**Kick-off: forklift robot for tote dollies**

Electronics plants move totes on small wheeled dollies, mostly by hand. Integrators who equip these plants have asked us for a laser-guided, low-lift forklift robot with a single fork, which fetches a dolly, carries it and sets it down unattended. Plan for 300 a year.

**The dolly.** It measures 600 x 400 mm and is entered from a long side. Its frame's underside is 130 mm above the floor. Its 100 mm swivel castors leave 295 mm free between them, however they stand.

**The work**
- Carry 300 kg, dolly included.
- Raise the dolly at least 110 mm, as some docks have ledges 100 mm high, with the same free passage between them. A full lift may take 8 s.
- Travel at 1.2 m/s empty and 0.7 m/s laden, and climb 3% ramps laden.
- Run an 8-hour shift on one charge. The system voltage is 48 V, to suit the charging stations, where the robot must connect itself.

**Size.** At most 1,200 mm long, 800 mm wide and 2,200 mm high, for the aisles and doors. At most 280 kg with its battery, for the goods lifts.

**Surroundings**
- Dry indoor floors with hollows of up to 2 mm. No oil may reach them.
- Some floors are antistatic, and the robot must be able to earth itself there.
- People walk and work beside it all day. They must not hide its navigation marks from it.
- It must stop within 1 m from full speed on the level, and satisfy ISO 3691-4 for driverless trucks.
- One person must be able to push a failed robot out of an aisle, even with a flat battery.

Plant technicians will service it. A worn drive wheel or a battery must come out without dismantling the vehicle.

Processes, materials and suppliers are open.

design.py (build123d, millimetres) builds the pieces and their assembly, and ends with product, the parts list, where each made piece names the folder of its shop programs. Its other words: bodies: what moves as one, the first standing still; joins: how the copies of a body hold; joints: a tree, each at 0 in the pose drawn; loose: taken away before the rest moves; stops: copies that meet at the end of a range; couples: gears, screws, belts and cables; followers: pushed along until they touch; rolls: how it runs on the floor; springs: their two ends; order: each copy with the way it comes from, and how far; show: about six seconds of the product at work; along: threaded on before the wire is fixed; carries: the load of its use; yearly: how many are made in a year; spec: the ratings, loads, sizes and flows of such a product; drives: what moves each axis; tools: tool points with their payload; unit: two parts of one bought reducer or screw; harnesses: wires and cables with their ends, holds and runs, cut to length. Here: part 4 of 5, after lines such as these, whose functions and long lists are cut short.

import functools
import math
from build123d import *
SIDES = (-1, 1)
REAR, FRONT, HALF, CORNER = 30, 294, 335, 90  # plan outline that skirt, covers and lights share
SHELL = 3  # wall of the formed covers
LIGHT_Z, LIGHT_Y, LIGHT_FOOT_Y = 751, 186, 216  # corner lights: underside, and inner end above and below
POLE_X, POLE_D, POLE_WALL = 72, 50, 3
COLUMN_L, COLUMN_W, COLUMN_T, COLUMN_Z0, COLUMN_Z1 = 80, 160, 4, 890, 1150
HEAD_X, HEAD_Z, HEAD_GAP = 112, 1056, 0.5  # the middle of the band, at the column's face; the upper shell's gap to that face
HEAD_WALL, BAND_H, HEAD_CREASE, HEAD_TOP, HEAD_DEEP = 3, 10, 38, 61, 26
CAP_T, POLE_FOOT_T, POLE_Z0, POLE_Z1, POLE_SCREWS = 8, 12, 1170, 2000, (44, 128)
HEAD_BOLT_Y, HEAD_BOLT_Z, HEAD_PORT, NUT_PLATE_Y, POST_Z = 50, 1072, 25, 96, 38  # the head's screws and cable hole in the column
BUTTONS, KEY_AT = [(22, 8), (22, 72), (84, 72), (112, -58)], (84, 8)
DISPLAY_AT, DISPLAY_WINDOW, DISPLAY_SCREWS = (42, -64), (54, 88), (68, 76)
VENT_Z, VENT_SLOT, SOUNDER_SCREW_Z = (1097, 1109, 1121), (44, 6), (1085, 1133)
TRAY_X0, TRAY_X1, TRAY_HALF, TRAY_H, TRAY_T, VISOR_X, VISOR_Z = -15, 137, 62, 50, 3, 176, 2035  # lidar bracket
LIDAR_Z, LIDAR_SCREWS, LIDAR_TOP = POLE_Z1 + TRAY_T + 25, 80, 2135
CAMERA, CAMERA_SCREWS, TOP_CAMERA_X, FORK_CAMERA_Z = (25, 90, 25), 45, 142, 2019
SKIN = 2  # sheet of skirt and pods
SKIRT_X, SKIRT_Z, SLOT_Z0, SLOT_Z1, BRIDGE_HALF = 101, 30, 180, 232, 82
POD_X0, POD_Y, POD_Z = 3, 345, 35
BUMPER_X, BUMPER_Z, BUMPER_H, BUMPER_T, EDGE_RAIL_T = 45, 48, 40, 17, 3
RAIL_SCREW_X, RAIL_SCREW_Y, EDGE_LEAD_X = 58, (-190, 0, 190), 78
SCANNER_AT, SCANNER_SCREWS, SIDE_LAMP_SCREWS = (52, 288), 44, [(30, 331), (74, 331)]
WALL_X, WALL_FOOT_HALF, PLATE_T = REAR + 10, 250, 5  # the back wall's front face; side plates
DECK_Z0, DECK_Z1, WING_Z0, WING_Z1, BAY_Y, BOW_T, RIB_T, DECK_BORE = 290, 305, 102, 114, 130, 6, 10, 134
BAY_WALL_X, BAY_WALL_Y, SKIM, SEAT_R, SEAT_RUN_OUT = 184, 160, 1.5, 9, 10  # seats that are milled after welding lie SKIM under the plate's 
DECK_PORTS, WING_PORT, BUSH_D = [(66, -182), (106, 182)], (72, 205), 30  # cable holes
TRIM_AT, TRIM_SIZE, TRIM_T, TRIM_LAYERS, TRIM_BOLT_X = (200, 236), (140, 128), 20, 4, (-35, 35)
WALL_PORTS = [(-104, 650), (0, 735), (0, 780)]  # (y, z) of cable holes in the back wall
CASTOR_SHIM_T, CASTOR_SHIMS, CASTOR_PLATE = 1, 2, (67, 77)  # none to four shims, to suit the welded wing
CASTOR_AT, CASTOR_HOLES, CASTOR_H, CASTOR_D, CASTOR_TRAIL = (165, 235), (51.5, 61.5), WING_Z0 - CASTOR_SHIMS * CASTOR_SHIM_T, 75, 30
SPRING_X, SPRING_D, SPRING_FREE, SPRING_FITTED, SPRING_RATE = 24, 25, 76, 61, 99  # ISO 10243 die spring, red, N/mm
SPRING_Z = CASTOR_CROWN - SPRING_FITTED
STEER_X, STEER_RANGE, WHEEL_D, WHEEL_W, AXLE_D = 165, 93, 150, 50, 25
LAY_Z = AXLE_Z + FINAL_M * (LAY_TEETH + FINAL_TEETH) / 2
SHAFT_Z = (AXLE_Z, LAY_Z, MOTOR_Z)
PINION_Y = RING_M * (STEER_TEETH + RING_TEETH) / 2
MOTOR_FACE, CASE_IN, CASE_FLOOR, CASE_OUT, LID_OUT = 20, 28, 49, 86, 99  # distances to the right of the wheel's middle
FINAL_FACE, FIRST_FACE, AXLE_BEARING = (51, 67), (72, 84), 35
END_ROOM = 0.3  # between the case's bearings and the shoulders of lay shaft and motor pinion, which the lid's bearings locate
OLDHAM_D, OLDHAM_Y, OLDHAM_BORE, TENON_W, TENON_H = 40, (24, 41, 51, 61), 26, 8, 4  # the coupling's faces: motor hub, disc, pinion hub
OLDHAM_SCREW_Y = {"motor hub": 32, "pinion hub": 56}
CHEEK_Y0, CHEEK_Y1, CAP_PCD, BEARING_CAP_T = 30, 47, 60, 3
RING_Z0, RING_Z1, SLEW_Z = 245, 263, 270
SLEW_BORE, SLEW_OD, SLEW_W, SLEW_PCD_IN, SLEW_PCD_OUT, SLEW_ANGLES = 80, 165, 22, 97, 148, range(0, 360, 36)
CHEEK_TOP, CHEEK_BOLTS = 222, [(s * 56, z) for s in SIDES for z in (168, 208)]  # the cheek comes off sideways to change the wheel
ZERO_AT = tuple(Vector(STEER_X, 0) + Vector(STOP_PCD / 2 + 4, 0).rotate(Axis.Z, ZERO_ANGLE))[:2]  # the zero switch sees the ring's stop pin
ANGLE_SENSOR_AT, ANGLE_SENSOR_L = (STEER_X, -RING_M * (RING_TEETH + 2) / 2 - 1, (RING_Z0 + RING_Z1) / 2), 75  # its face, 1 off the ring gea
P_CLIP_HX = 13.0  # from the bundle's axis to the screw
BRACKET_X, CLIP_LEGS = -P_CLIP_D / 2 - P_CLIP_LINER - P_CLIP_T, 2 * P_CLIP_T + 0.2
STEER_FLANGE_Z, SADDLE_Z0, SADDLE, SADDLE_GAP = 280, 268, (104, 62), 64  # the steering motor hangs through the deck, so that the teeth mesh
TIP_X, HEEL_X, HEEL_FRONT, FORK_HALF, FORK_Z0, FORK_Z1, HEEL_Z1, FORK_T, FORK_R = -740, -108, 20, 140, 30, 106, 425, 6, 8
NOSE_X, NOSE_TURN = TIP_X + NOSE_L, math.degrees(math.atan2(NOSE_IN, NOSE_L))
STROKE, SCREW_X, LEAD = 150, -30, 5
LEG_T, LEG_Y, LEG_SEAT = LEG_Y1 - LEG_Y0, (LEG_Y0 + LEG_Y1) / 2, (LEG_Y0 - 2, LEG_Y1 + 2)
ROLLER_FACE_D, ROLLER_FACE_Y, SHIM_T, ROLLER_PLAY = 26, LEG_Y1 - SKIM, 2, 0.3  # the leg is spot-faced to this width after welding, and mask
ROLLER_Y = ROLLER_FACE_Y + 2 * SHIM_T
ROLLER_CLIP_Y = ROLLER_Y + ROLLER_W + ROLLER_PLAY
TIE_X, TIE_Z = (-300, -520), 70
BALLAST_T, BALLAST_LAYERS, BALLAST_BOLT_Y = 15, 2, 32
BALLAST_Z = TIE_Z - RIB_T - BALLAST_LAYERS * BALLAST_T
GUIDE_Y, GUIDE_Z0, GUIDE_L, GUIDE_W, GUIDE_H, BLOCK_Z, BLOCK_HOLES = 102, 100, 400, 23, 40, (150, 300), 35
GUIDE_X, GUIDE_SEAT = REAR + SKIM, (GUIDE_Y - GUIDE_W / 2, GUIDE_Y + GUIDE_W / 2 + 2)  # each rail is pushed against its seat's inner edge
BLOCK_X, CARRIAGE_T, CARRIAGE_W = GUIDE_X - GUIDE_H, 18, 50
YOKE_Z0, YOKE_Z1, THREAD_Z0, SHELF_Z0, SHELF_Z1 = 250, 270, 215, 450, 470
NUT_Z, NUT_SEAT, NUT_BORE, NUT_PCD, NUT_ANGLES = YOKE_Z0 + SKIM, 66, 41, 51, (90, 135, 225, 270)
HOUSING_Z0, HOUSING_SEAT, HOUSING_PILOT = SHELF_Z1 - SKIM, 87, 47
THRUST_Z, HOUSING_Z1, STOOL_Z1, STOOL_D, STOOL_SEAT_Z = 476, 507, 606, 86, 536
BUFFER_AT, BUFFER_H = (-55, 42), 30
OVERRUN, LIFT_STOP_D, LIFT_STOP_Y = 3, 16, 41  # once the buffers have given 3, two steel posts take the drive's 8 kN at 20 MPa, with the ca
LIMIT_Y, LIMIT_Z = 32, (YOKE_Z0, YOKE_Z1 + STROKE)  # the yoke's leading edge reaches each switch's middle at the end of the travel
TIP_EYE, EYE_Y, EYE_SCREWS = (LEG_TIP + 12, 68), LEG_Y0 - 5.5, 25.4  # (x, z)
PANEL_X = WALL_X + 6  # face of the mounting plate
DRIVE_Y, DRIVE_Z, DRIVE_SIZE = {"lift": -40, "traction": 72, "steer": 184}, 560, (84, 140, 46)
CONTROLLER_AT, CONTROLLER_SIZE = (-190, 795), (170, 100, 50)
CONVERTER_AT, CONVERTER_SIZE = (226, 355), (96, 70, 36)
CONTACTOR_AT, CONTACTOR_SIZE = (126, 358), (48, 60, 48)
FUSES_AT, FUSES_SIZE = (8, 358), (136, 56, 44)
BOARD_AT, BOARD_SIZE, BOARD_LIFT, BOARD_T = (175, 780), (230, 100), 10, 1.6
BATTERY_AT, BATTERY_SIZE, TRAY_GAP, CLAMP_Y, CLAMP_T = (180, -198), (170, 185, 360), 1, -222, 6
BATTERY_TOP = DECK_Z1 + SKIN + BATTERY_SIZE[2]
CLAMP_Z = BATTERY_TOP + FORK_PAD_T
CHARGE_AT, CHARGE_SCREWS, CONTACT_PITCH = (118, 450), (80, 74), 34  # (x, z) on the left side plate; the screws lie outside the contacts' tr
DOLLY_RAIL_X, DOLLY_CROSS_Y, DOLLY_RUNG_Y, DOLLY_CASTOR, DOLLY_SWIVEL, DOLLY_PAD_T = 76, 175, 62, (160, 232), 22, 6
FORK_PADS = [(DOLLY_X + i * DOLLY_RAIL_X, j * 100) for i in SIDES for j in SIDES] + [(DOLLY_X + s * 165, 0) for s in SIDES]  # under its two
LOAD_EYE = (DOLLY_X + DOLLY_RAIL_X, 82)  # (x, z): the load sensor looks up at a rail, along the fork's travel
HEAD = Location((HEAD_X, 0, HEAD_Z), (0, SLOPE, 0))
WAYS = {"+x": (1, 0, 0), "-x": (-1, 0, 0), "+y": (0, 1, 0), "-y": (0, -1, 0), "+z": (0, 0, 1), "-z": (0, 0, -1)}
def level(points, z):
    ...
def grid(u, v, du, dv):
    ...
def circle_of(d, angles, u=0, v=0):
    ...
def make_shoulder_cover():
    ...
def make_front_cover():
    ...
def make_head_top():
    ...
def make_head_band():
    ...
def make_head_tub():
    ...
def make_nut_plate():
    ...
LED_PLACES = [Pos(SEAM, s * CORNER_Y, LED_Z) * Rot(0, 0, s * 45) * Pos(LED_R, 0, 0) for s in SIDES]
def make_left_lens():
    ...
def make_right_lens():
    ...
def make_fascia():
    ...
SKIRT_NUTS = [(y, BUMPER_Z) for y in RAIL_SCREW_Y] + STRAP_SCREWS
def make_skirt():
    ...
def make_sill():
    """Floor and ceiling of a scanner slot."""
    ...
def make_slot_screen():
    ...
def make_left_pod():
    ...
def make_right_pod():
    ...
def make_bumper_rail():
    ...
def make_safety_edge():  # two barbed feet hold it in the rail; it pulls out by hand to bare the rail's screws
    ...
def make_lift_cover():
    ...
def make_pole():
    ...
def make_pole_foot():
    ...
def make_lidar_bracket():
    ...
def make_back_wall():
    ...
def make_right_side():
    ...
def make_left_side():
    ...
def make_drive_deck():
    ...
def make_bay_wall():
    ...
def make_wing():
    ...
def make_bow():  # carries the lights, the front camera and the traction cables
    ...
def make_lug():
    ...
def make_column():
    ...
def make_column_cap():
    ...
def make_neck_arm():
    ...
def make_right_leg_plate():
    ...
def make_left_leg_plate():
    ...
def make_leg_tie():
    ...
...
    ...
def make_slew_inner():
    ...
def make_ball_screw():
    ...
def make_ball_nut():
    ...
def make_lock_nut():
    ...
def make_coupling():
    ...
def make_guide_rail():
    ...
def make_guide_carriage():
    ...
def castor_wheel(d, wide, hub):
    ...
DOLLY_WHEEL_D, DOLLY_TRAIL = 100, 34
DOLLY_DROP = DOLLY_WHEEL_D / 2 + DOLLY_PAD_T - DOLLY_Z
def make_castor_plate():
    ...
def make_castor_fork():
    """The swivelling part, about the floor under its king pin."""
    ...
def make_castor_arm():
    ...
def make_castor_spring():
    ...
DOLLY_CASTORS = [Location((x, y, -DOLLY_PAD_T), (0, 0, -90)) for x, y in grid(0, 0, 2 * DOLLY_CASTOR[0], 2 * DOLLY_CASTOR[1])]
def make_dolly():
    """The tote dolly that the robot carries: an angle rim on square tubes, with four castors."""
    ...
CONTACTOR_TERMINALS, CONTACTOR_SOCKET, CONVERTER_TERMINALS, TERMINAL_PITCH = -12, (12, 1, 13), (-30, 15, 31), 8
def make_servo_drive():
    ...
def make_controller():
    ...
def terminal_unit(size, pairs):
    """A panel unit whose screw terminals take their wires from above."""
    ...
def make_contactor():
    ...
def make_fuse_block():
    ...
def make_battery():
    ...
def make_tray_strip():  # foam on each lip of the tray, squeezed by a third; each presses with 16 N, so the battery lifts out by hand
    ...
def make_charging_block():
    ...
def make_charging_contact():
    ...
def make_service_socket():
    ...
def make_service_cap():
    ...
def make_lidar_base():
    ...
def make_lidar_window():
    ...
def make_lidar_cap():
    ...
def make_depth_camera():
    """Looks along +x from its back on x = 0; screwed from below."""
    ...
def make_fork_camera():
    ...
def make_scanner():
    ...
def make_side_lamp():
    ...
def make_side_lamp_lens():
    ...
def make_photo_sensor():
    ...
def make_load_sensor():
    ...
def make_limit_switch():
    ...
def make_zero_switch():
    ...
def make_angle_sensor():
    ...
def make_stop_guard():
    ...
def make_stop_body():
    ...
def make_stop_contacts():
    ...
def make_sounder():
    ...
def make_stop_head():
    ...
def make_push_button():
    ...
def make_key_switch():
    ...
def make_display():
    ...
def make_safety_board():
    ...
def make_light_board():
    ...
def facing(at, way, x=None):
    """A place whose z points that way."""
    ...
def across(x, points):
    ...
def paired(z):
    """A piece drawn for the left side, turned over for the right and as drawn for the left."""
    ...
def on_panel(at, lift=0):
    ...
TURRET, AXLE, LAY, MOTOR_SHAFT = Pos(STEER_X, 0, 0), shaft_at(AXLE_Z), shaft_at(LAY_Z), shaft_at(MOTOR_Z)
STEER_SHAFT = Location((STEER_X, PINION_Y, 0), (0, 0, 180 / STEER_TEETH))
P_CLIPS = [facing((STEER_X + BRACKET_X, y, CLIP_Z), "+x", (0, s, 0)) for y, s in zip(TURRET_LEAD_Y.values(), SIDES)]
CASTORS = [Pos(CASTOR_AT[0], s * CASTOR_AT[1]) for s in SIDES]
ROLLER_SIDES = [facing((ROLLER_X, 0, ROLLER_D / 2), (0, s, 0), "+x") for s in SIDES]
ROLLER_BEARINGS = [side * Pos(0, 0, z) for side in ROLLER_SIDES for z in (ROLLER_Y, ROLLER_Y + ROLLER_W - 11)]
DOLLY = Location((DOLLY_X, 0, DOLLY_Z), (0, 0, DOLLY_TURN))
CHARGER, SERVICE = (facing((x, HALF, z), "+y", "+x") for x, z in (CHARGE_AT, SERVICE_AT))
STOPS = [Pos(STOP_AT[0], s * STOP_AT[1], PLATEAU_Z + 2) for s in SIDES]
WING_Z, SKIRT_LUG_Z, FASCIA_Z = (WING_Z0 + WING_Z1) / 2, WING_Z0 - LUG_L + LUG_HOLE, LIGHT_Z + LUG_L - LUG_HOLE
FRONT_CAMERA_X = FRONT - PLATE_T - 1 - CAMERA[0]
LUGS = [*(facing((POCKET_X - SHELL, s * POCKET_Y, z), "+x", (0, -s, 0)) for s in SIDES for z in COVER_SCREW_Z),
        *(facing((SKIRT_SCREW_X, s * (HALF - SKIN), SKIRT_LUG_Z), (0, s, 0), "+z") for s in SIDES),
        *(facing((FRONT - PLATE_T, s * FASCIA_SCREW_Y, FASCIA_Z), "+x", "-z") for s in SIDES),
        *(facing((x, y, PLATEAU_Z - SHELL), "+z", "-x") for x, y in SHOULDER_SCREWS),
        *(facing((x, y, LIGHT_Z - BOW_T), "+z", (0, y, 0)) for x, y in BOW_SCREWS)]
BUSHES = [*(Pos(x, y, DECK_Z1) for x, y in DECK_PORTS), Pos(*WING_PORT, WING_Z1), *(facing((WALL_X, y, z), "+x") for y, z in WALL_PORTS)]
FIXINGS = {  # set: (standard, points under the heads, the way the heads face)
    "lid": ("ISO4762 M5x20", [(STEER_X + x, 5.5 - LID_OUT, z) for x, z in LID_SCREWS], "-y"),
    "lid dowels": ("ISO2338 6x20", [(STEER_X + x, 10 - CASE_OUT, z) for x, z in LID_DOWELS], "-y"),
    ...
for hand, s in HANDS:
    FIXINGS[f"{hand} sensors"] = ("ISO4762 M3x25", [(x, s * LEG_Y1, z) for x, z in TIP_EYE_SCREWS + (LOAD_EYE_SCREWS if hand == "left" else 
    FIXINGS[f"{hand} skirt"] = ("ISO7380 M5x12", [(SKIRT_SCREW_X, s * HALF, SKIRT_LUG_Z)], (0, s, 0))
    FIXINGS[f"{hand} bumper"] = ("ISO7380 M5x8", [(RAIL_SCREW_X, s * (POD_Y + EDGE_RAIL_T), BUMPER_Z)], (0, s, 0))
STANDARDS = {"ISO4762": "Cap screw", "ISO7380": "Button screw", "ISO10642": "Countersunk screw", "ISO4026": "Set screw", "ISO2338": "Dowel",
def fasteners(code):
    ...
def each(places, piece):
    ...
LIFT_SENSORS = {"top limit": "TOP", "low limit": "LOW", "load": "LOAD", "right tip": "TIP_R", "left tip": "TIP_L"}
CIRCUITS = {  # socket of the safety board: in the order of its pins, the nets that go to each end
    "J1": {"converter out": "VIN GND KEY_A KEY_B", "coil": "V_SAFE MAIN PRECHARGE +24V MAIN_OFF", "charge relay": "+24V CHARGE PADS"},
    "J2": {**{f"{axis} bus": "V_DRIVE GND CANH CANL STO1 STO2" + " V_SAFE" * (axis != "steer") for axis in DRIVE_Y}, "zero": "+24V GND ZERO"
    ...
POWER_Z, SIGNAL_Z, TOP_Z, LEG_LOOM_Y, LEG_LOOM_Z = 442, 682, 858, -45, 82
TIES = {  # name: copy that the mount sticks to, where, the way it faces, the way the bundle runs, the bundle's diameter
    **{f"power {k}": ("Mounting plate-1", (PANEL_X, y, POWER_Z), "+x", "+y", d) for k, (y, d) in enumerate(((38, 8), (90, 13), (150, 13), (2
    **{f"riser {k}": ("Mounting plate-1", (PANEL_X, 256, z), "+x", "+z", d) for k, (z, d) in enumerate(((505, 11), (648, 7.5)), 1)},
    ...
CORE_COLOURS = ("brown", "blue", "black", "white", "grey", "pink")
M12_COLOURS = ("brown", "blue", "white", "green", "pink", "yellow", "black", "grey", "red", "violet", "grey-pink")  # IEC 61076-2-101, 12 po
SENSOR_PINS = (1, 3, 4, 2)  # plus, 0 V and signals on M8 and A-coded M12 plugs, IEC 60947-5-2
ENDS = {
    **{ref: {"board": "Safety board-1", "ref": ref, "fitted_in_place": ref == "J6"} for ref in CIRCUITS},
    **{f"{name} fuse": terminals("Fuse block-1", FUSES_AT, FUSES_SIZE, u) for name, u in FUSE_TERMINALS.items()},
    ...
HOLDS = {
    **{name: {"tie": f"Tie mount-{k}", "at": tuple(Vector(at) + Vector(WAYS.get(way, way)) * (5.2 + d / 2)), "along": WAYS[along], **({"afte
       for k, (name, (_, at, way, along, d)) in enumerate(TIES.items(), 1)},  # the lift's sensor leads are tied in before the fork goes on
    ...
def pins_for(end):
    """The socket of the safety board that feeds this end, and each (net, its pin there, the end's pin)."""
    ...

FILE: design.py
def wires(size, amps, *ends):
    colour = lambda net: "black" if net == "GND" else "red" if net[0] in "+V" else "yellow" if net[1:].isdigit() else "white"
    ends_of = lambda net, end: f"{net}>{net[:-2]}" if "light" in end and net[0] != "+" else net  # both light boards are alike
    return [[ends_of(net, end), f"{pins_for(end)[0]}.{a}", f"{end}.{b}", f"{size} {colour(net)}", amps] for end in ends for net, a, b in pins_for(end)[1]]


def leads(mm2, amps, *ends, colours=CORE_COLOURS, spare=0):
    return [{"kind": f"{len(pins) + spare}x{mm2} cable", "from": ref, "to": end, "cores": [[*pin, colour, amps] for pin, colour in zip(pins, colours)]} for end in ends for ref, pins in [pins_for(end)]]


def pair(end, size, amps, plus="+48V", minus="0V"):
    return [[net, f"{end} fuse.{k}", f"{end}.{k}", f"{size} {'black' if net == '0V' else 'red'} flex", amps] for k, net in enumerate((plus, minus), 1)]


def cable(kind, d, start, end, pins=range(1, 7), **amps):
    return {"kind": kind, "d": d, "from": start, "to": end, "cores": [[net, str(k + 1), str(pins[k]), "green-yellow" if net == "PE" else CORE_COLOURS[k], a] for k, (net, a) in enumerate(amps.items())]}


def harness(name, after, *runs, **conductors):
    used = [stop for run in runs for stop in (run["via"] if isinstance(run, dict) else run) if isinstance(stop, str)]
    return {"name": name, "after": after, "ends": {key: ENDS[key] for key in used if key in ENDS}, "holds": {key: HOLDS[key] for key in used if key in HOLDS}, "runs": runs, **conductors}


def motor_cables(axis, after, mm2, d, amps, motor_way, encoder_way, **brake):
    ends = lambda name: (f"{axis} {name}", f"{axis} {name} lead")
    cables = (cable(f"{4 + len(brake)}x{mm2} screened cable", d, *ends("motor"), U=amps, V=amps, W=amps, PE=0, **brake),
              cable("4x0.14 screened cable", 5, *ends("encoder"), V5=0.2, V0=0.2, DATA_A=0.02, DATA_B=0.02))
    return [harness(f"{axis.title()} {name} cable", after, [ends(name)[0], *way, ends(name)[1]], cables=[its]) for name, way, its in zip(("motor", "encoder"), (motor_way, encoder_way), cables)]


ENCODER_CABLE = "4x0.14 screened robot cable"
TRACTION_LEADS = [("U", "4 mm2 brown", 18), ("V", "4 mm2 black", 18), ("W", "4 mm2 grey", 18), ("PE", "4 mm2 green-yellow", 0), ("BRAKE", "0.5 mm2 red", 0.85), ("BRAKE_0V", "0.5 mm2 blue", 0.85)]
HARNESSES = [  # the lift's sensor cables and the head's wires go in with their own groups, ahead of the looms that list them
    harness("Power loom", "Charging block-1",
            ["traction fuse", 80, "power 1", 53, "traction"], ["steer fuse", 68, "power 1", 54, "power 2", 62, "power 3", 53, "steer"], ["converter fuse", 95, "power 2"], ["power 3", 75, "converter"],
            ["charging fuse", 85, "power 2"], ["power 3", 60, "power 4", 130, "charging"], ["coil", 95, "power 4", 90, "riser 1", 150, "riser 2", 85, "J1"], ["converter out", 115, "riser 1"],
            ["riser 1", 115, "charge relay"], ["service fuse", 75, "power 2"], ["riser 1", 105, "service"],
            wires=[*pair("charging", "6 mm2", 24), *pair("service", "6 mm2", 24), *pair("converter", "1 mm2", 3.5), *pair("traction", "AWG12", 17, "+48V_DRIVES"), *pair("steer", "2.5 mm2", 5, "+48V_DRIVES"),
                   *wires("AWG18", 4.6, "converter out"), *wires("AWG24", 0.2, "coil", "charge relay")]),
    harness("Battery lead", "Charging block-1", ["battery fuse", 135, (85, -26, 446), "battery"], wires=pair("battery", "6 mm2", 26)),
    harness("Contactor link", "Charging block-1", ["contactor fuse", 90, (66, 88, 418), "contactor"], wires=pair("contactor", "6 mm2", 22, minus="+48V_DRIVES")),
    harness("Lift supply", "Charging block-1", ["lift fuse", 85, "lift"], wires=pair("lift", "2.5 mm2", 10, "+48V_DRIVES")),
    harness("Signal loom", "Side lamp-2",
            ["J2", 95, "steer bus"], ["J2", 125, "traction bus"], ["J2", 135, "signal 1"], ["J4", 95, "signal 1"], ["J3", 80, "signal 2", 60, "lift bus"],
            ["J7", 63, "signal 1", 50, "signal 2", 75, "signal 3", 77, "signal 4", 60, "controller"],
            ["signal 4", 105, "right 1", 145, "right 2", 135, "right 3", 150, (*DECK_PORTS[0], DECK_Z0 + 8), "right bay", 95, "right scanner"], ["right bay", 145, "right wing", 59, "right lamp"],
            ["right 3", 85, "deck 1", 110, (100, -82, 313), "deck 2", 145, (200, -80, 380), "zero"], ["right bay", 150, (76, -212, 262), "deck 3", 95, (150, -246, 262), "angle"],
            ["signal 3", 190, (62, -98, 660), (REAR + 5, *WALL_PORTS[0]), (8, -102, 630), "mast 1"], {"via": ["mast 1", 155, (20, LEG_LOOM_Y, SHELF_Z1), "mast 2"], "cover": "spiral"},
            ["mast 2", 69, "mast 3", 71, "mast 4", 90, "mast 5", 190, (10, -48, 105),
             "leg 1", 145, "leg 2", 145, "leg 3", 145, "leg 4", 145, "leg 5", 75, "right tip"], ["leg 5", 140, "left tip"], ["mast 2", 43, "top limit"], ["mast 4", 66, "low limit"], ["leg 2", 140, "load tie", 68, "load"],
            ["signal 3", 145, "battery data"],
            wires=[*wires("AWG24", 1, "lift bus", "traction bus", "steer bus"), *wires("AWG24", 0.05, "battery data"), *wires("AWG20", 2, "controller")],
            cables=[*leads(0.14, 0.2, "right scanner", colours=M12_COLOURS, spare=1), *leads(0.25, 0.2, "right lamp"), *leads(0.14, 0.03, "zero", "angle", *LIFT_SENSORS)]),
    harness("Left loom", "Side lamp-2",
            ["J5", 100, "left 1", 135, "left 2", 130, "left 3", 305, (90, 300, 350), (106, 225, 345), (*DECK_PORTS[1], DECK_Z0 + 8), "left bay", 105, "left scanner"], ["left bay", 140, "left wing", 59, "left lamp"],
            ["left bay", 208, (*WING_PORT, WING_Z), (73, 222, 82), "wing", 110, "edge"],
            cables=[*leads(0.14, 0.2, "left scanner", colours=M12_COLOURS, spare=1), *leads(0.25, 0.2, "left lamp", "edge")]),
    harness("Right top loom", "@shoulder", ["J8", 65, "top 1", 120, "top 2", 105, "top 3", 90, "right stop"], ["top 3", 95, "top 4", 120, "right light tie", 150, (205, -300, 800), "right light"],
            wires=wires("AWG22", 0.1, *CIRCUITS["J8"])),
    harness("Left top loom", "@shoulder", ["J9", 85, "left stop"], ["J9", 170, (64, 262, 858), (75, 312, 825), "left light tie", 150, (205, 300, 800), "left light"], wires=wires("AWG22", 0.1, *CIRCUITS["J9"])),
    harness("Head loom", "@head", ["J6", 145, (66, 95, 872), "column 1", 108, "column 3", 130, (50, 18, 1058), (80, 8, 1072), (HEAD_X, 0, HEAD_BOLT_Z), "in head", 80, "key"], ["column 3", 110, (46, 12, 1064), "sounder"],
            ["in head", 25, "button 1"], ["in head", 85, "button 2"], ["in head", 115, "button 3"], ["in head", 130, "button 4"], ["in head", 60, "display"], wires=wires("AWG24", 0.2, *CIRCUITS["J6"])),
    harness("Pole cables", "@pole", ["lidar port", 170, "column 2"], ["lidar power port", 160, "column 2"], ["top camera port", 135, "column 2"], ["fork camera port", 120, "column 2"],
            {"via": ["column 2", 1015, (62, -10, POLE_Z0), "in pole"], "cover": "braid"}, ["in pole", 100, "lidar"], ["in pole", 100, "lidar power"],
            ["in pole", 160, (POLE_X + 14, 0, POLE_Z1 - 5), (POLE_X + 35, 0, VISOR_Z - 15), "top camera"], ["in pole", 165, (POLE_X - 14, 0, POLE_Z1 - 5), (POLE_X - 35, 0, FORK_CAMERA_Z), "fork camera"],
            cables=[{"kind": "Cat5e cable", "d": 5.5, "from": "lidar port", "to": "lidar", "amps": 0.1}, cable("2x0.34 cable", 4.5, "lidar power port", "lidar power", SENSOR_PINS, V24=0.5, V0=0.5),
                    *({"kind": "USB cable", "d": 4, "from": f"{end} port", "to": end, "amps": 0.7} for end in ("top camera", "fork camera"))]),
    harness("Camera cable", "@bow", ["front camera port", 170, "camera", 85, (238, -42, 762), "front camera"], cables=[{"kind": "USB cable", "d": 4, "from": "front camera port", "to": "front camera", "amps": 0.7}]),
    harness("Traction motor leads", "@bow", ["traction motor", 140, "motor arch", 490, (205, 25, 660), (170, -5, 420), "motor clip", 76, "traction motor lead"],
            wires=[[net, f"traction motor.{k}", f"traction motor lead.{k}", f"{size} flex", amps] for k, (net, size, amps) in enumerate(TRACTION_LEADS, 1)]),
    harness("Traction encoder cables", "@bow", ["traction encoder", 130, "encoder arch", 470, (178, 60, 660), (166, 18, 420), "encoder clip", 76, "traction encoder lead"],
            ["J10", 85, "speed", 160, (85, 100, 715), "encoder arch"],
            cables=[cable(ENCODER_CABLE, 5, "traction encoder", "traction encoder lead", range(5, 9), V5=0.2, V0=0.2, DATA_A=0.02, DATA_B=0.02),
                    {**leads(0.14, 0.05, "traction encoder lead")[0], "kind": ENCODER_CABLE, "d": 5}]),
    *motor_cables("steer", "@bow", 0.75, 7, 5.5, [360, (125, 135, 700)], [335, (125, 160, 685)]),
    *motor_cables("lift", "@bow", 1.5, 9, 10, [220, (85, -35, 740), (WALL_X, *WALL_PORTS[2])], [150, (WALL_X, *WALL_PORTS[1])], BRAKE=0.4, BRAKE_0V=0.4),
]


if __name__ == "__main__":
    assembly = Compound(children=[
        Location() * make_back_wall(),  # Back wall-1
        Pos(0, PLATE_T / 2 - HALF, 0) * make_right_side(),  # Right side-1
        Pos(0, HALF - PLATE_T / 2, 0) * make_left_side(),  # Left side-1
        Pos(0, 0, DECK_Z0) * make_drive_deck(),  # Drive deck-1
        *each([Pos(0, s * BAY_WALL_Y, 0) for s in SIDES], make_bay_wall()),  # Bay wall
        *each(paired(WING_Z), make_wing()),  # Wing
        Pos(0, 0, LIGHT_Z) * make_bow(),  # Bow-1
        *each(LUGS, make_lug()),  # Lug
        Pos(POLE_X, 0, 0) * make_column(),  # Column-1
        Pos(POLE_X, 0, COLUMN_Z1) * make_column_cap(),  # Column cap-1
        Location() * make_neck_arm(),  # Neck arm-1
        Pos(0, -LEG_Y, 0) * make_right_leg_plate(),  # Right leg plate-1
        Pos(0, LEG_Y, 0) * make_left_leg_plate(),  # Left leg plate-1
        *each([Pos(x, 0, TIE_Z) for x in TIE_X], make_leg_tie()),  # Leg tie
        Pos(SCREW_X, 0, SHELF_Z0) * make_shelf(),  # Shelf-1
        Pos(*BATTERY_AT, DECK_Z1) * make_battery_tray(),  # Battery tray-1
        Pos(PANEL_X, CLAMP_Y, CLAMP_Z) * make_battery_clamp(),  # Battery clamp-1
        Pos(PANEL_X + 88, CLAMP_Y, BATTERY_TOP) * make_fork_pad(),  # Battery pad-1
        *each([Pos(0, 0, BALLAST_Z + k * BALLAST_T) for k in range(BALLAST_LAYERS)], make_ballast()),  # Ballast
        *each([Pos(*TRIM_AT, DECK_Z1 + k * TRIM_T) for k in range(TRIM_LAYERS)], make_trim_weight()),  # Trim weight
        *each(paired(SLOT_Z1 + 3 + PLATE_T / 2), make_scanner_roof()),  # Scanner roof
        Location() * make_fork_deck(),  # Fork deck-1
        Location() * make_fork_heel(),  # Fork heel-1
        Pos(0, 0, HEEL_Z1) * make_heel_cap(),  # Heel cap-1
        Pos(0, 0, YOKE_Z0) * make_yoke(),  # Yoke-1
        *each([Pos(SCREW_X, s * LIFT_STOP_Y, YOKE_Z1) for s in SIDES], make_lift_stop()),  # Lift stop
        *each([Pos(BLOCK_X, s * GUIDE_Y, 0) for s in SIDES], make_carriage_plate()),  # Carriage plate
        Pos(0, 0, BLOCK_Z[0]) * make_heel_rib(),  # Heel rib-1
        *each([Pos(NOSE_X, s * FORK_IN) * Rot(0, 0, s * NOSE_TURN) * Pos(0, s * FORK_T / 2) for s in SIDES], make_nose_plate()),  # Nose plate
        Pos(0, 0, FORK_Z1) * make_wear_plate(),  # Wear plate-1
        *each([Pos(x, y, FORK_Z1) for x, y in FORK_PADS], make_fork_pad()),  # Fork pad
        ROLLER_SIDES[0] * make_roller_axle(),  # Roller axle-1
        *each([side * Pos(0, 0, ROLLER_Y) for side in ROLLER_SIDES], make_load_roller()),  # Load roller
        *each(ROLLER_BEARINGS, make_inner_ring("6202")),  # Roller bearing inner
        *each(ROLLER_BEARINGS, make_outer_ring("6202")),  # Roller bearing outer
        *each([*(side * Pos(0, 0, ROLLER_FACE_Y + k * SHIM_T) for side in ROLLER_SIDES for k in (0, 1)), LAY * Pos(0, 0, FIRST_FACE[1])], sleeve(15.1, 21, SHIM_T, 0.1)),  # Shim ring
        *each([side * Pos(0, 0, ROLLER_CLIP_Y) for side in ROLLER_SIDES], make_circlip(14.3, 19, 1)),  # Circlip 15
        *each([Location((GUIDE_X, s * GUIDE_Y, GUIDE_Z0), (0, 0, 180)) for s in SIDES], make_guide_rail()),  # Guide rail
        *each([Location((GUIDE_X, s * GUIDE_Y, z), (0, 0, 180)) for s in SIDES for z in BLOCK_Z], make_guide_carriage()),  # Guide carriage
        Pos(SCREW_X, 0, THRUST_Z) * make_ball_screw(),  # Ball screw-1
        Pos(SCREW_X, 0, NUT_Z) * make_ball_nut(),  # Ball nut-1
        Pos(SCREW_X, 0, HOUSING_Z0) * make_thrust_housing(),  # Thrust housing-1
        *each([Pos(SCREW_X, 0, THRUST_Z + z) for z in (0, 14)], make_inner_ring("7204")),  # Thrust bearing inner
        *each([Pos(SCREW_X, 0, THRUST_Z + z) for z in (0, 14)], make_outer_ring("7204")),  # Thrust bearing outer
        Pos(SCREW_X, 0, THRUST_Z + 28) * make_thrust_spacer(),  # Thrust spacer-1
        Pos(SCREW_X, 0, THRUST_Z + 38) * make_lock_nut(),  # Lock nut-1
        Pos(SCREW_X + 5.5, 0, THRUST_Z + 68) * make_key(5, 5, 16),  # Screw key-1
        Pos(SCREW_X, 0, THRUST_Z + 58) * make_coupling(),  # Coupling-1
        Pos(SCREW_X, 0, HOUSING_Z1) * make_motor_stool(),  # Motor stool-1
        Pos(SCREW_X, 0, STOOL_Z1) * make_lift_motor(),  # Lift motor-1
        Pos(SCREW_X, 0, STOOL_Z1) * make_reducer_output(),  # Lift output-1
        *each([*(Pos(x, 0, TIE_Z) for x in TIE_X), *(facing((BUFFER_AT[0], s * BUFFER_AT[1], SHELF_Z0), "-z") for s in SIDES)], make_buffer()),  # Buffer
        Location() * make_lift_cover(),  # Lift cover-1
        TURRET * make_gear_case(),  # Gear case-1
        TURRET * make_gear_lid(),  # Gear lid-1
        *each([facing((STEER_X, -CASE_IN, LAY_Z), "+y"), *(facing((STEER_X, -LID_OUT, z), "-y") for z in SHAFT_Z)], make_sealing_cap()),  # Sealing cap
        TURRET * make_cheek(),  # Cheek-1
        *each([facing((STEER_X + x, -MOTOR_FACE, z), "+y") for x, z in CHEEK_BOLTS], make_cheek_spacer()),  # Cheek spacer

        AXLE * Pos(0, 0, -CHEEK_Y1 - BEARING_CAP_T) * make_bearing_cap(),  # Bearing cap-1
        AXLE * make_drive_axle(),  # Drive axle-1
        AXLE * make_wheel_hub(),  # Wheel hub-1
        AXLE * make_wheel_tread(),  # Wheel tread-1
        AXLE * Pos(AXLE_D / 2 - 4, 0, AXLE_KEYS[0][0]) * make_key(8, 7, AXLE_KEYS[0][1]),  # Wheel key-1
        AXLE * Pos(AXLE_D / 2 - 4, 0, sum(FINAL_FACE) / 2) * make_square_key(8, 7, 16),  # Final key-1
        *each([AXLE * Pos(0, 0, z) for z in (WHEEL_W / 2, -AXLE_BEARING)], make_axle_sleeve()),  # Axle sleeve
        *each([AXLE * Pos(0, 0, z) for z in (AXLE_BEARING, -AXLE_BEARING - 12)], make_inner_ring("6005")),  # Axle bearing inner
        *each([AXLE * Pos(0, 0, z) for z in (AXLE_BEARING, -AXLE_BEARING - 12)], make_outer_ring("6005")),  # Axle bearing outer
        AXLE * Pos(0, 0, CASE_IN) * make_lip_seal(),  # Lip seal-1
        AXLE * Pos(0, 0, AXLE_BEARING + 12) * make_gear_spacer(),  # Gear spacer-1
        AXLE * make_final_gear(),  # Final gear-1
        *each([AXLE * Location((0, 0, z), (0, 0, 180)) for z in (FINAL_FACE[1], -AXLE_BEARING - 13.2)], make_circlip(23.9, 29, 1.2)),  # Circlip 25
        LAY * make_lay_shaft(),  # Lay shaft-1
        LAY * make_lay_gear(),  # Lay gear-1
        LAY * Pos(4.5, 0, LAY_KEY[0]) * make_square_key(5, 5, 8),  # Lay key-1
        *each([LAY * Pos(0, 0, z) for z in (CASE_FLOOR - 9 - END_ROOM, CASE_OUT)], make_inner_ring("6002")),  # Lay bearing inner
        *each([LAY * Pos(0, 0, z) for z in (CASE_FLOOR - 9 - END_ROOM, CASE_OUT)], make_outer_ring("6002")),  # Lay bearing outer
        MOTOR_SHAFT * make_motor_pinion(),  # Motor pinion-1
        MOTOR_SHAFT * Pos(0, 0, CASE_OUT) * make_inner_ring("6002"),  # Pinion bearing inner-1
        MOTOR_SHAFT * Pos(0, 0, CASE_OUT) * make_outer_ring("6002"),  # Pinion bearing outer-1
        MOTOR_SHAFT * Pos(0, 0, PINION_JOURNAL[0] - END_ROOM) * make_inner_ring("6902"),  # Web bearing inner-1
        MOTOR_SHAFT * Pos(0, 0, PINION_JOURNAL[0] - END_ROOM) * make_outer_ring("6902"),  # Web bearing outer-1
        MOTOR_SHAFT * Pos(3.5, 0, PINION_KEY[0]) * make_square_key(4, 4, 8),  # Pinion key-1
        MOTOR_SHAFT * make_pinion_hub(),  # Pinion hub-1
        MOTOR_SHAFT * make_oldham_disc(),  # Oldham disc-1
        MOTOR_SHAFT * make_motor_hub(),  # Motor hub-1
        MOTOR_SHAFT * Pos(0, 0, MOTOR_FACE) * make_traction_motor(),  # Traction motor-1
        MOTOR_SHAFT * Pos(0, 0, MOTOR_FACE) * make_traction_rotor(),  # Traction rotor-1
        Pos(STEER_X, 0, RING_Z0) * make_ring_gear(),  # Ring gear-1
        TURRET * make_cable_bracket(),  # Cable bracket-1
        *each(P_CLIPS, make_p_clip_band()),  # P-clip band
        *each(P_CLIPS, make_p_clip_liner()),  # P-clip liner
        *each([clip * Pos(P_CLIP_HX, 0, CLIP_LEGS) for clip in P_CLIPS], sleeve(5.3, 10, 1, 0.1)),  # Washer M5
        Pos(STEER_X, 0, SLEW_Z) * make_slew_inner(),  # Slewing bearing inner-1
        Pos(STEER_X, 0, SLEW_Z) * make_slew_outer(),  # Slewing bearing outer-1
        STEER_SHAFT * Pos(0, 0, RING_Z0) * make_steering_pinion(),  # Steering pinion-1
        STEER_SHAFT * Pos(0, 0, RING_Z0 + STEER_NOSE - END_WASHER_T) * make_end_washer(),  # End washer-1
        STEER_SHAFT * Pos(0, 0, STEER_FLANGE_Z) * make_reducer_output(),  # Steering output-1
        Pos(STEER_X, PINION_Y, STEER_FLANGE_Z) * make_steering_motor(),  # Steering motor-1
        Pos(STEER_X, PINION_Y, DECK_Z0) * make_steering_saddle(),  # Steering saddle-1
        *each([place * Pos(0, 0, CASTOR_H + k * CASTOR_SHIM_T) for k in range(CASTOR_SHIMS) for place in CASTORS], make_castor_shim()),  # Castor shim
        *each([place * Pos(0, 0, CASTOR_H) for place in CASTORS], make_castor_plate()),  # Castor plate
        *each(CASTORS, make_castor_fork()),  # Castor fork
        *each(CASTORS, make_castor_arm()),  # Castor arm
        *each([place * Pos(SPRING_X, 0, SPRING_Z) for place in CASTORS], make_castor_spring()),  # Castor spring
        *each([place * Pos(-CASTOR_TRAIL, 0, CASTOR_D / 2) for place in CASTORS], castor_wheel(CASTOR_D, 28, 31.6)),  # Castor wheel
        Pos(WALL_X, 0, 0) * make_mounting_plate(),  # Mounting plate-1
        *each([on_panel((y, DRIVE_Z)) for y in DRIVE_Y.values()], make_servo_drive()),  # Servo drive
        on_panel(CONTROLLER_AT) * make_controller(),  # Controller-1
        on_panel(CONVERTER_AT) * terminal_unit(CONVERTER_SIZE, CONVERTER_TERMINALS),  # Converter-1
        on_panel(CONTACTOR_AT) * make_contactor(),  # Contactor-1
        on_panel(FUSES_AT) * make_fuse_block(),  # Fuse block-1
        *each([on_panel(at) for at in BOARD_POSTS], make_standoff()),  # Standoff
        on_panel(BOARD_AT, BOARD_LIFT) * make_safety_board(),  # Safety board-1
        Pos(*BATTERY_AT, DECK_Z1 + SKIN) * make_battery(),  # Battery-1
        *each([Pos(*BATTERY_AT, DECK_Z1) * Rot(0, 0, 90 * k) * Pos(BATTERY_SIZE[k % 2] / 2 + TRAY_GAP, 0) for k in range(4)], make_tray_strip()),  # Tray strip
        CHARGER * make_charging_block(),  # Charging block-1
        CHARGER * Pos(0, -CONTACT_PITCH / 2) * make_charging_contact(),  # Plus contact-1
        CHARGER * Pos(0, CONTACT_PITCH / 2) * make_charging_contact(),  # Minus contact-1
        SERVICE * make_service_socket(),  # Service socket-1
        SERVICE * make_service_cap(),  # Service cap-1
        *each([facing((SCANNER_AT[0], s * SCANNER_AT[1], WING_Z1), "+z", (s, 0, 0)) for s in SIDES], make_scanner()),  # Scanner
        *each([facing((SCANNER_AT[0], s * SIDE_LAMP_SCREWS[0][1], WING_Z1), "+z", (s, 0, 0)) for s in SIDES], make_side_lamp()),  # Side lamp
        *each([facing((SCANNER_AT[0], s * SIDE_LAMP_SCREWS[0][1], WING_Z1), "+z", (s, 0, 0)) for s in SIDES], make_side_lamp_lens()),  # Side lamp lens
        *each([Pos(TIP_EYE[0], s * EYE_Y, TIP_EYE[1]) for s in SIDES], make_photo_sensor()),  # Photo sensor
        Pos(LOAD_EYE[0], EYE_Y, LOAD_EYE[1]) * make_load_sensor(),  # Load sensor-1
        *each([Pos(REAR, LIMIT_Y, z) for z in LIMIT_Z], make_limit_switch()),  # Limit switch
        Pos(*ZERO_AT, DECK_Z1) * make_zero_switch(),  # Zero switch-1
        *each([Pos(*ZERO_AT, z) for z in (DECK_Z0 - 4, DECK_Z1)], make_nut(12, 17, 4)),  # Zero switch nut
        facing(ANGLE_SENSOR_AT, "-y") * make_angle_sensor(),  # Angle sensor-1
        *each([facing((STEER_X, s * RIB_T / 2 - BAY_WALL_Y, ANGLE_SENSOR_AT[2]), (0, s, 0)) for s in SIDES], make_nut(12, 17, 4)),  # Angle sensor nut
        *each(BUSHES, make_cable_bush(BUSH_D)),  # Cable bush
        Pos(POLE_X, 0, POLE_Z1 + TRAY_T) * make_cable_bush(POLE_D - 2 * POLE_WALL),  # Pole bush-1
        *each([facing(at, way, along) for _, at, way, along, _ in TIES.values()], make_tie_mount()),  # Tie mount
        *each([Pos(FRONT_CAMERA_X, 0, LIGHT_Z), Location((TOP_CAMERA_X, 0, VISOR_Z), (180, 0, 0))], make_depth_camera()),  # Depth camera
        Pos(TRAY_X0 + TRAY_T, 0, FORK_CAMERA_Z) * make_fork_camera(),  # Fork camera-1
        Location() * make_right_lens(),  # Right lens-1
        Location() * make_left_lens(),  # Left lens-1
        *each(LED_PLACES, make_light_board()),  # Light board
        Location() * make_fascia(),  # Fascia-1
        Location() * make_front_cover(),  # Front cover-1
        Location() * make_shoulder_cover(),  # Shoulder cover-1
        *each([place * Pos(0, 0, -2) for place in STOPS], make_stop_guard()),  # Stop guard
        *each(STOPS, make_stop_body()),  # Stop button body
        *each(STOPS, make_stop_head()),  # Stop button head
        *each(STOPS, make_stop_contacts()),  # Stop button contacts
        *each([*(place * Pos(0, 0, -6 - SHELL) for place in STOPS), *(HEAD * Pos(u, v, HEAD_TOP - HEAD_WALL - 4) for u, v in (*BUTTONS, KEY_AT))], make_nut(22, 26, 4)),  # Panel nut
        HEAD * make_head_tub(),  # Head tub-1
        facing((HEAD_X + HEAD_WALL, 0, HEAD_BOLT_Z), "+x", "+y") * make_nut_plate(),  # Nut plate-1
        HEAD * make_head_band(),  # Head band-1
        HEAD * make_head_top(),  # Head top-1
        *each([HEAD * Pos(u, v, HEAD_TOP) for u, v in BUTTONS], make_push_button()),  # Push button
        HEAD * Pos(*KEY_AT, HEAD_TOP) * make_key_switch(),  # Key switch-1
        HEAD * Pos(*DISPLAY_AT, HEAD_TOP - HEAD_WALL) * make_display(),  # Display-1
        Pos(POLE_X, COLUMN_T - COLUMN_W / 2, 0) * make_sounder(),  # Sounder-1
        Pos(POLE_X, 0, POLE_Z0 - POLE_FOOT_T) * make_pole_foot(),  # Pole foot-1
        Pos(POLE_X, 0, POLE_Z0) * make_pole(),  # Pole-1
        Pos(0, 0, POLE_Z1) * make_lidar_bracket(),  # Lidar bracket-1
        *each([Pos(x, y, POLE_Z1 + TRAY_T) for x, y in grid(POLE_X, 0, LIDAR_SCREWS, LIDAR_SCREWS)], sleeve(5.3, 10, 25)),  # Lidar spacer
        Pos(POLE_X, 0, LIDAR_Z) * make_lidar_base(),  # Lidar base-1
        Pos(POLE_X, 0, LIDAR_Z) * make_lidar_window(),  # Lidar window-1
        Pos(POLE_X, 0, LIDAR_Z) * make_lidar_cap(),  # Lidar cap-1
        Location() * make_skirt(),  # Skirt-1
        *each(paired(SLOT_Z0 - SKIN / 2) + paired(SLOT_Z1 + SKIN / 2), make_sill()),  # Sill
        *each(paired((SLOT_Z0 + SLOT_Z1) / 2), make_slot_screen()),  # Slot screen
        Location() * make_right_pod(),  # Right pod-1
        Location() * make_left_pod(),  # Left pod-1
        *each([*(facing((RAIL_SCREW_X, s * (POD_Y - SKIN), BUMPER_Z), (0, -s, 0)) for s in SIDES), *(facing(at, "-x") for at in across(FRONT - SKIN, SKIRT_NUTS))], make_clinch_nut()),  # Clinch nut
        Pos(0, 0, BUMPER_Z) * make_bumper_rail(),  # Bumper rail-1
        Pos(0, 0, BUMPER_Z) * make_safety_edge(),  # Safety edge-1
        DOLLY * make_dolly(),  # Dolly-1
        *each([DOLLY * place * Rot(0, 0, DOLLY_SWIVEL) * Pos(-DOLLY_TRAIL, 0, DOLLY_DROP) for place in DOLLY_CASTORS], castor_wheel(DOLLY_WHEEL_D, 32, 41.6)),  # Dolly wheel
        *fasteners("ISO4762 M3x6"),  # Cap screw M3x6
        *fasteners("ISO4762 M3x12"),  # Cap screw M3x12
        *fasteners("ISO4762 M3x20"),  # Cap screw M3x20
        *fasteners("ISO4762 M3x25"),  # Cap screw M3x25
        *fasteners("ISO4762 M4x12"),  # Cap screw M4x12
        *fasteners("ISO4762 M4x20"),  # Cap screw M4x20
        *fasteners("ISO4762 M5x12"),  # Cap screw M5x12
        *fasteners("ISO4762 M5x20"),  # Cap screw M5x20
        *fasteners("ISO4762 M5x25"),  # Cap screw M5x25
        *fasteners("ISO4762 M5x35"),  # Cap screw M5x35
        *fasteners("ISO4762 M6x20"),  # Cap screw M6x20
        *fasteners("ISO4762 M6x25"),  # Cap screw M6x25
        *fasteners("ISO4762 M6x80"),  # Cap screw M6x80
        *fasteners("ISO4762 M8x16"),  # Cap screw M8x16
        *fasteners("ISO4762 M8x25"),  # Cap screw M8x25
        *fasteners("ISO4762 M8x90"),  # Cap screw M8x90
        *fasteners("ISO7380 M3x8"),  # Button screw M3x8
        *fasteners("ISO7380 M4x8"),  # Button screw M4x8
        *fasteners("ISO7380 M5x6"),  # Button screw M5x6
        *fasteners("ISO7380 M5x8"),  # Button screw M5x8
        *fasteners("ISO7380 M5x12"),  # Button screw M5x12
        *fasteners("ISO7380 M5x16"),  # Button screw M5x16
        *fasteners("ISO7380 M6x12"),  # Button screw M6x12
        *fasteners("ISO7380 M6x16"),  # Button screw M6x16
        *fasteners("ISO10642 M8x20"),  # Countersunk screw M8x20
        *fasteners("ISO10642 M8x40"),  # Countersunk screw M8x40
        *fasteners("ISO4026 M5x8"),  # Set screw M5x8
        *fasteners("ISO2338 6x20"),  # Dowel 6x20
        *fasteners("ISO8734 8x32"),  # Hardened dowel 8x32
        *fasteners("TAPPING 2.9x9.5"),  # Tapping screw 2.9x9.5
        *fasteners("TAPPING 4.2x16"),  # Tapping screw 4.2x16
    ])


# ======== Product ========

def made(material, finish, *pieces, **more):
    return {name: {"folder": name.lower().replace(" ", "_"), "material": material, "finish": finish, **more} for name in pieces}


def bought(name, material, finish, grams, threads=None, **more):
    return {"bought": name, "material": material, "finish": finish, "grams": grams, **({"threads": threads} if threads else {}), **more}


def threaded(points, way, d, depth, pitch=None, male=False):
    pitch = pitch or {3: 0.5, 4: 0.7, 5: 0.8, 6: 1}[d]
    return [{"male": male, "d": d, "pitch": pitch, "from": p, "to": tuple(Vector(p) + Vector(WAYS[way]) * depth)} for p in points]


def fastener_name(code):
    return f"{STANDARDS[code.split()[0]]} {code.split()[1]}"


def fixing(*sets):
    """The copies of these sets of fasteners."""
    names, count = {}, {}
    for label, (code, points, _) in FIXINGS.items():
        names[label] = [f"{fastener_name(code)}-{count.get(code, 0) + k + 1}" for k in range(len(points))]
        count[code] = count.get(code, 0) + len(points)
    return [name for label in sets for name in names[label]]


def named(text):
    """'Lug:1-3, Bow' stands for Lug-1, Lug-2, Lug-3 and Bow-1."""
    names = []
    for item in text.split(", "):
        piece, _, numbers = item.partition(":")
        ends = [int(n) for n in (numbers or "1").split("-")]
        names += [f"{piece}-{n}" for n in range(ends[0], ends[-1] + 1)]
    return names


def joined(how, *pairs):
    return [[a, b, how] for these, those in pairs for a in named(these) for b in named(those)]


def put(text, way=None, travel=60, path=None):
    step = {"put": [text] if text.startswith("@") else named(text)}
    return {**step, "path": path} if path else {**step, "from": WAYS.get(way, way), "travel": travel} if way else step


def fit(*sets, path=None):
    """The steps that drive these sets of fasteners."""
    way_in = lambda code, _, way: {"path": path} if path else {"from": WAYS.get(way, way), "travel": float(code.split("x")[1]) + 3}
    return [{"put": fixing(label), **way_in(*FIXINGS[label])} for label in sets]


def group(name, *its_steps):
    return {"group": name, "steps": list(its_steps)}


def hinge(name, on, moves, at, axis, **more):
    return {"name": name, "type": "hinge", "on": on, "moves": moves, "at": at, "axis": WAYS[axis], **more}


def mounts_on(copies):
    """The steps that stick the tie mounts onto these copies."""
    return [put(f"Tie mount:{k + 1}", way, 8) for k, (host, _, way, *_) in enumerate(TIES.values()) if host in named(copies)]


BLACK, ORIGIN = "#1c1c1f paint", [(0, 0, 0)]
TRACTION = "servo motor 80 flange, 48 V 750 W, 2.4 N m at 3000 rpm, keyed shaft, with spring brake 24 V 20 W (4 N m, 3 kJ a stop), 17-bit encoder and independent 24 V quadrature encoder"
STEERING = "servo gear motor 60 flange, 48 V 200 W, planetary 50:1, 25 N m, output bearings for 900 N radial (1500 N peak), absolute encoder"
LIFTING = "servo gear motor 60 flange, 48 V 400 W, planetary 8:1, 9.6 N m, spring brake 24 V 1.3 N m, absolute encoder"
BALL_SCREW = "ball screw and nut 25 x 5, thread 261 long, 16.9 kN"
GUIDE = "profile rail 25, 400 long, with two standard carriages, 26.5 kN"
SLEW = "sealed crossed roller slewing bearing 80 x 165 x 22, inner ring counterbored, outer ring tapped"
THRUST = "angular contact ball bearing 7204 B, 20 x 47 x 14, sealed"
GEARBOX_BEARING = "ball bearing {}-2RS C3, {} x {} x {}"  # C3 clearance, as both rings are pressed
WHEEL = "polyurethane drive wheel 150 x 50, bore 25 with keyway, 600 kg"
CASTOR = f"spring-loaded swivel castor, top plate 77 x 67, 75 x 28 polyurethane, 150 kg, die spring {SPRING_D} x {SPRING_FREE} of {SPRING_RATE} N/mm"
TOTE_DOLLY = "stainless tote dolly 600 x 400 on four 100 mm castors"
LIDAR = "navigation lidar 360 degrees, 24 V 10 W, Ethernet"
STOP = "mushroom emergency stop switch for a 22 mm hole, latching, two NC contacts 24 V 3 A"
CHARGING = "two-pole charging contact block 60 V 35 A, with normally open isolating relay (coil 24 V 2 W) and pad voltage signal"
SERVICE_SOCKET = "SB50 panel socket 60 V 50 A, finger-proof, with leads and dust cap"
P_CLIP = "P-clip 10 mm, band 12 wide, rubber-lined steel, M5"
SIDE_LAMP = "red LED zone lamp 24 V 5 W"
CHASSIS = "Back wall, Right side, Left side, Drive deck, Bay wall:1-2, Wing:1-2, Right leg plate, Left leg plate, Column"

product = {
    "name": "Single-fork dolly carrier (laser-guided low-lift forklift robot)",
    "yearly": 300,
    "pieces": {
        **made("mild steel S235", BLACK, "Back wall", "Right side", "Left side", "Drive deck", "Bay wall", "Wing", "Bow", "Lug", "Column", "Column cap", "Neck arm", "Leg tie", "Shelf",
               "Ballast", "Trim weight", "Scanner roof", "Fork deck", "Fork heel", "Heel cap", "Yoke", "Lift stop", "Carriage plate", "Heel rib", "Nose plate"),
        **made("structural steel S355", BLACK, "Right leg plate", "Left leg plate"),
        **made("steel DC01", BLACK, "Battery tray", "Skirt", "Sill", "Slot screen", "Right pod", "Left pod", "Lift cover"),
        **made("mild steel S235", "zinc steel", "Battery clamp", "Bearing cap", "Nut plate", "End washer", "Cable bracket"),
        **made("steel DC01", "zinc steel", "Castor shim"),
        **made("stainless steel 304", "stainless steel", "Wear plate"),
        **made("rubber NBR", "black rubber", "Fork pad", "Battery pad", folder="fork_pad"),
        **made("alloy steel 42CrMo4", "blackened steel", "Roller axle", "Drive axle", "Ring gear", "Steering pinion"),
        **made("steel C45", "blackened steel", "Thrust housing", "Thrust spacer", "Axle sleeve", "Gear spacer", "Cheek spacer"),
        **made("case-hardening steel 16MnCr5", "steel", "Final gear", "Lay shaft", "Lay gear", "Motor pinion"),
        **made("aluminium 6061-T6", "aluminium", "Gear case", "Gear lid", "Cheek", "Motor stool", "Steering saddle", "Mounting plate"),
        **made("aluminium 6061-T6", BLACK, "Pole", "Pole foot"),
        **made("aluminium 5052-H32", BLACK, "Lidar bracket"),
        **made("aluminium 6063-T6", "aluminium", "Bumper rail"),
        **made("ABS", "#6f6d68 plastic", "Front cover"),
        **made("ABS", "#303034 plastic", "Shoulder cover"),
        **made("PC-ABS", "#303034 plastic", "Head top", "Head tub"),
        **made("ABS", "#f0582c plastic", "Head band"),
        **made("resin", "#22f05a plastic", "Right lens"),
        **made("resin", "#a8b0aa plastic", "Left lens"),
        **made("acrylic", "black plastic", "Fascia"),
        **made("FR4", "green", "Safety board", "Light board"),
        "Dolly": bought(TOTE_DOLLY, "stainless steel", "stainless steel", 7000),
        "Dolly wheel": bought(TOTE_DOLLY, "PA6", "black rubber", 200),
        "Traction motor": bought(TRACTION, "aluminium", "black paint", 2800),
        "Traction rotor": bought(TRACTION, "steel", "steel", 800),
        "Steering motor": bought(STEERING, "aluminium", "black paint", 1900),
        "Steering output": bought(STEERING, "steel", "steel", 220, threaded([(0, 0, -38)], "+z", 5, 14)),
        "Lift motor": bought(LIFTING, "aluminium", "black paint", 2600),
        "Lift output": bought(LIFTING, "steel", "steel", 220),
        "Ball screw": bought(BALL_SCREW, "bearing steel", "bright steel", 1200, threaded([(0, 0, 53)], "-z", 20, 17, 1, male=True)),
        "Ball nut": bought(BALL_SCREW, "bearing steel", "grey steel", 368),
        "Lock nut": bought("precision lock nut M20 x 1", "steel", "blackened steel", 36, threaded(ORIGIN, "+z", 20, 10, 1)),
        "Coupling": bought("jaw coupling 40 x 55, keyed bores 17 and 14, 17 N m", "aluminium", "aluminium", 150, threaded([(-20, 0, 10)], "+x", 5, 11.5)),
        "Screw key": bought("parallel key DIN 6885 A 5 x 5 x 16", "steel", "steel", 3),
        "Guide rail": bought(GUIDE, "bearing steel", "ground steel", 1280),
        "Guide carriage": bought(GUIDE, "bearing steel", "ground steel", 510, threaded(across(GUIDE_H, grid(0, 0, BLOCK_HOLES, BLOCK_HOLES)), "-x", 6, 10)),
        "Slewing bearing inner": bought(SLEW, "bearing steel", "ground steel", 1120),
        "Slewing bearing outer": bought(SLEW, "bearing steel", "ground steel", 1480, threaded(level(circle_of(SLEW_PCD_OUT, SLEW_ANGLES), SLEW_W), "-z", 5, SLEW_W)),
        "Thrust bearing inner": bought(THRUST, "bearing steel", "ground steel", 45),
        "Thrust bearing outer": bought(THRUST, "bearing steel", "ground steel", 65),
        **{f"Roller bearing {ring}": {"bought": "BEARING 6202"} for ring in ("inner", "outer")},
        **{f"{where} bearing {ring}": bought(GEARBOX_BEARING.format(size, *BEARINGS[size][:3]), "bearing steel", "ground steel", grams)
           for where, size, weights in (("Axle", "6005", (27, 53)), ("Lay", "6002", (10, 20)), ("Pinion", "6002", (10, 20)), ("Web", "6902", (6, 10))) for ring, grams in zip(("inner", "outer"), weights)},
        "Lip seal": bought("shaft seal DIN 3760 A 30 x 47 x 7", "rubber NBR", "black rubber", 12),
        "Sealing cap": bought("gearbox sealing cap 26 x 4, NBR on a steel cup", "rubber NBR", "black rubber", 3),
        "Wheel hub": bought(WHEEL, "cast iron", "grey paint", 2500),
        "Wheel tread": bought(WHEEL, "polyurethane", "#8a4a22 plastic", 310),
        "Load roller": bought("pallet truck roller 80 x 45, polyurethane on steel, seats 35 x 11, 300 kg", "steel", "#3a2c26 plastic", 750),
        "Castor plate": bought(CASTOR, "steel", "zinc steel", 190),
        "Castor fork": bought(CASTOR, "steel", "zinc steel", 320),
        "Castor arm": bought(CASTOR, "steel", "zinc steel", 125),
        "Castor spring": bought(CASTOR, "spring steel", "#c0281e paint", 110),
        "Castor wheel": bought(CASTOR, "PA6", "#3a2c26 plastic", 110),
        "Wheel key": bought("parallel key DIN 6885 A 8 x 7 x 32", "steel", "steel", 13),
        "Final key": bought("parallel key DIN 6885 B 8 x 7 x 16", "steel", "steel", 7),
        **{f"{where} key": bought(f"parallel key DIN 6885 B {w} x {w} x 8", "steel", "steel", grams) for where, w, grams in (("Lay", 5, 2), ("Pinion", 4, 1))},
        **{name.capitalize(): bought(f"Oldham coupling hub 40, steel, keyed bore {bore}", "steel", "blackened steel", grams, threaded([(OLDHAM_D / 2, 0, OLDHAM_SCREW_Y[name])], "-x", 5, (OLDHAM_D - bore) / 2))
           for name, bore, grams in (("motor hub", 19, 130), ("pinion hub", 12, 90))},
        "Oldham disc": bought("Oldham coupling disc 40, bored through, 10 N m, for 0.25 of offset", "acetal (POM)", "black plastic", 9),
        "Shim ring": bought("shim ring DIN 988 15 x 21 x 2", "steel", "steel", 3),
        **{f"Circlip {d}": bought(f"external circlip DIN 471 {d} x {t}", "spring steel", "blackened steel", grams, flexible=True) for d, t, grams in ((15, 1, 0.8), (25, 1.2, 1.9))},
        "Buffer": bought("rubber buffer 20 x 30 with M6 x 18 stud", "rubber NR", "black rubber", 18, threaded(ORIGIN, "-z", 6, 18, male=True)),
        "Servo drive": bought("servo drive 48 V, 20 A rated, 50 A peak, CANopen, 24 V logic supply, two torque-off inputs, brake output with a supply pin of its own", "aluminium", "#2a3038 paint", 520),
        "Controller": bought("vehicle controller 24 V 30 W, with gyroscope, Wi-Fi, CAN, Ethernet and USB", "aluminium", "grey paint", 950),
        "Converter": bought("isolated DC converter 48 V to 24 V 150 W, with remote on", "aluminium", "aluminium", 380),
        "Contactor": bought("DC contactor unit 80 V 60 A, coil 24 V 4 W with suppressor, mirror contact, and precharge relay with 22 ohm 25 W", "PA6", "black plastic", 340),
        "Fuse block": bought("fused distribution block 58 V: battery 30 A, charging 30 A, service 30 A, traction 20 A, lift 15 A, steering 10 A, converter 5 A, with plus and minus bars", "PA6", "grey plastic", 380),
        "Battery": bought("lithium iron phosphate battery 48 V 35 Ah, cased, with protection board, thermistor and isolated CAN port", "steel", "#24508c paint", 15000),
        "Tray strip": bought("self-adhesive EPDM foam tape 12 x 1.5, 15 long", "EPDM foam", "black rubber", 0.05),
        "Charging block": bought(CHARGING, "PA6", "black plastic", 200),
        "Service socket": bought(SERVICE_SOCKET, "PC", "black plastic", 55),
        "Service cap": bought(SERVICE_SOCKET, "rubber EPDM", "black rubber", 7),
        **{f"{pole} contact": bought(CHARGING, "copper", "copper", 54) for pole in ("Plus", "Minus")},
        "Scanner": bought("safety laser scanner 270 degrees, 24 V 4 W, PL d, two OSSD outputs, warning output, eight field sets on three input pairs", "aluminium", "black plastic", 350, threaded(level(grid(0, 0, SCANNER_SCREWS, SCANNER_SCREWS), 0), "+z", 4, 10)),
        "Side lamp": bought(SIDE_LAMP, "aluminium", "black paint", 140, threaded([(x - SCANNER_AT[0], 0, 0) for x, _ in SIDE_LAMP_SCREWS], "+z", 4, 10)),
        "Side lamp lens": bought(SIDE_LAMP, "PC", "#7a1428 plastic", 6),
        "Photo sensor": bought("diffuse photoelectric sensor 24 V PNP", "PBT-GF30", "black plastic", 20, threaded([(0, -5.5, s * EYE_SCREWS / 2) for s in SIDES], "+y", 3, 11)),
        "Load sensor": bought("photoelectric sensor with background suppression, 20 to 200 mm, 24 V PNP", "PBT-GF30", "black plastic", 20, threaded([(s * EYE_SCREWS / 2, -5.5, 0) for s in SIDES], "+y", 3, 11)),
        "Limit switch": bought("inductive proximity sensor, block, 24 V PNP, 6 mm", "PBT-GF30", "#e07a1e plastic", 25),
        "Zero switch": bought("inductive proximity sensor M12 x 1, 24 V PNP, 4 mm", "brass", "nickel", 28, threaded([(0, 0, -19)], "+z", 12, 45, 1, male=True)),
        "Angle sensor": bought("Hall gear tooth sensor M12 x 1 for module 2, 24 V, two outputs in quadrature, from standstill", "brass", "nickel", 45, threaded(ORIGIN, "+z", 12, ANGLE_SENSOR_L, 1, male=True)),
        **{f"{sensor} nut": bought("sensor nut M12 x 1", "brass", "nickel", 4, threaded(ORIGIN, "+z", 12, 4, 1)) for sensor in ("Zero switch", "Angle sensor")},
        "Depth camera": bought("stereo depth camera 90 x 25 x 25, USB 5 V 3 W", "aluminium", "#222226 paint", 75, threaded([(CAMERA[0] - 7, s * CAMERA_SCREWS / 2, 0) for s in SIDES], "+z", 3, 7)),
        "Fork camera": bought("time-of-flight camera, USB 5 V 3 W", "aluminium", "#222226 paint", 90, threaded([(0, s * CAMERA_SCREWS / 2, 8) for s in SIDES], "+x", 3, 7)),
        "Lidar base": bought(LIDAR, "aluminium", "#3a3a3e paint", 560, threaded(level(grid(0, 0, LIDAR_SCREWS, LIDAR_SCREWS), 0), "+z", 5, 10)),
        "Lidar window": bought(LIDAR, "PC", "#a02850 plastic", 200),
        "Lidar cap": bought(LIDAR, "ABS", "black plastic", 40),

        "Sounder": bought("electronic sounder 24 V 1 W", "ABS", "black plastic", 45, threaded([(0, 0, z) for z in SOUNDER_SCREW_Z], "+y", 3, 8)),
        "Safety edge": bought("clip-in safety edge 40 x 17, with 8.2 kilohm end resistor, 24 V", "rubber EPDM", "#242427 rubber", 420),
        "Stop guard": bought("guard ring 90 for a 22 mm emergency stop button", "PA6", "#f2b413 plastic", 50),
        "Stop button body": bought(STOP, "PA6", "black plastic", 14, threaded(ORIGIN, "-z", 22, 13, 1, male=True)),
        "Stop button head": bought(STOP, "PA6", "red plastic", 14),
        "Stop button contacts": bought(STOP, "PA6", "grey plastic", 28),
        "Push button": bought("metal push button 22 mm, momentary, 1 NO, 24 V", "stainless steel", "chrome", 45, threaded(ORIGIN, "-z", 22, 14, 1, male=True)),
        "Key switch": bought("metal key switch 22 mm, 2 positions, 1 NO, with two keys on a ring", "stainless steel", "chrome", 70, threaded(ORIGIN, "-z", 22, 14, 1, male=True)),
        "Panel nut": bought("panel nut M22 x 1", "brass", "nickel", 6, threaded(ORIGIN, "+z", 22, 4, 1)),
        "Display": bought("serial colour display 4 inch, 5 V 1 W", "glass", "#56606a plastic", 70),
        "Standoff": bought("hexagon standoff M3 x 10, male-female", "brass", "brass", 2, threaded(ORIGIN, "-z", 3, 5, male=True) + threaded([(0, 0, BOARD_LIFT)], "-z", 3, 7)),
        "Lidar spacer": bought("aluminium spacer 5.3 x 10 x 25", "aluminium", "aluminium", 4),
        "Cable bush": bought("push-in rubber grommet for a 30 hole, bore 26", "rubber EPDM", "black rubber", 3),
        "Pole bush": bought("push-in rubber grommet for a 44 hole, bore 40", "rubber EPDM", "black rubber", 5),
        "P-clip band": bought(P_CLIP, "zinc steel", "zinc steel", 5.4),
        "P-clip liner": bought(P_CLIP, "rubber", "black rubber", 1.1, flexible=True),
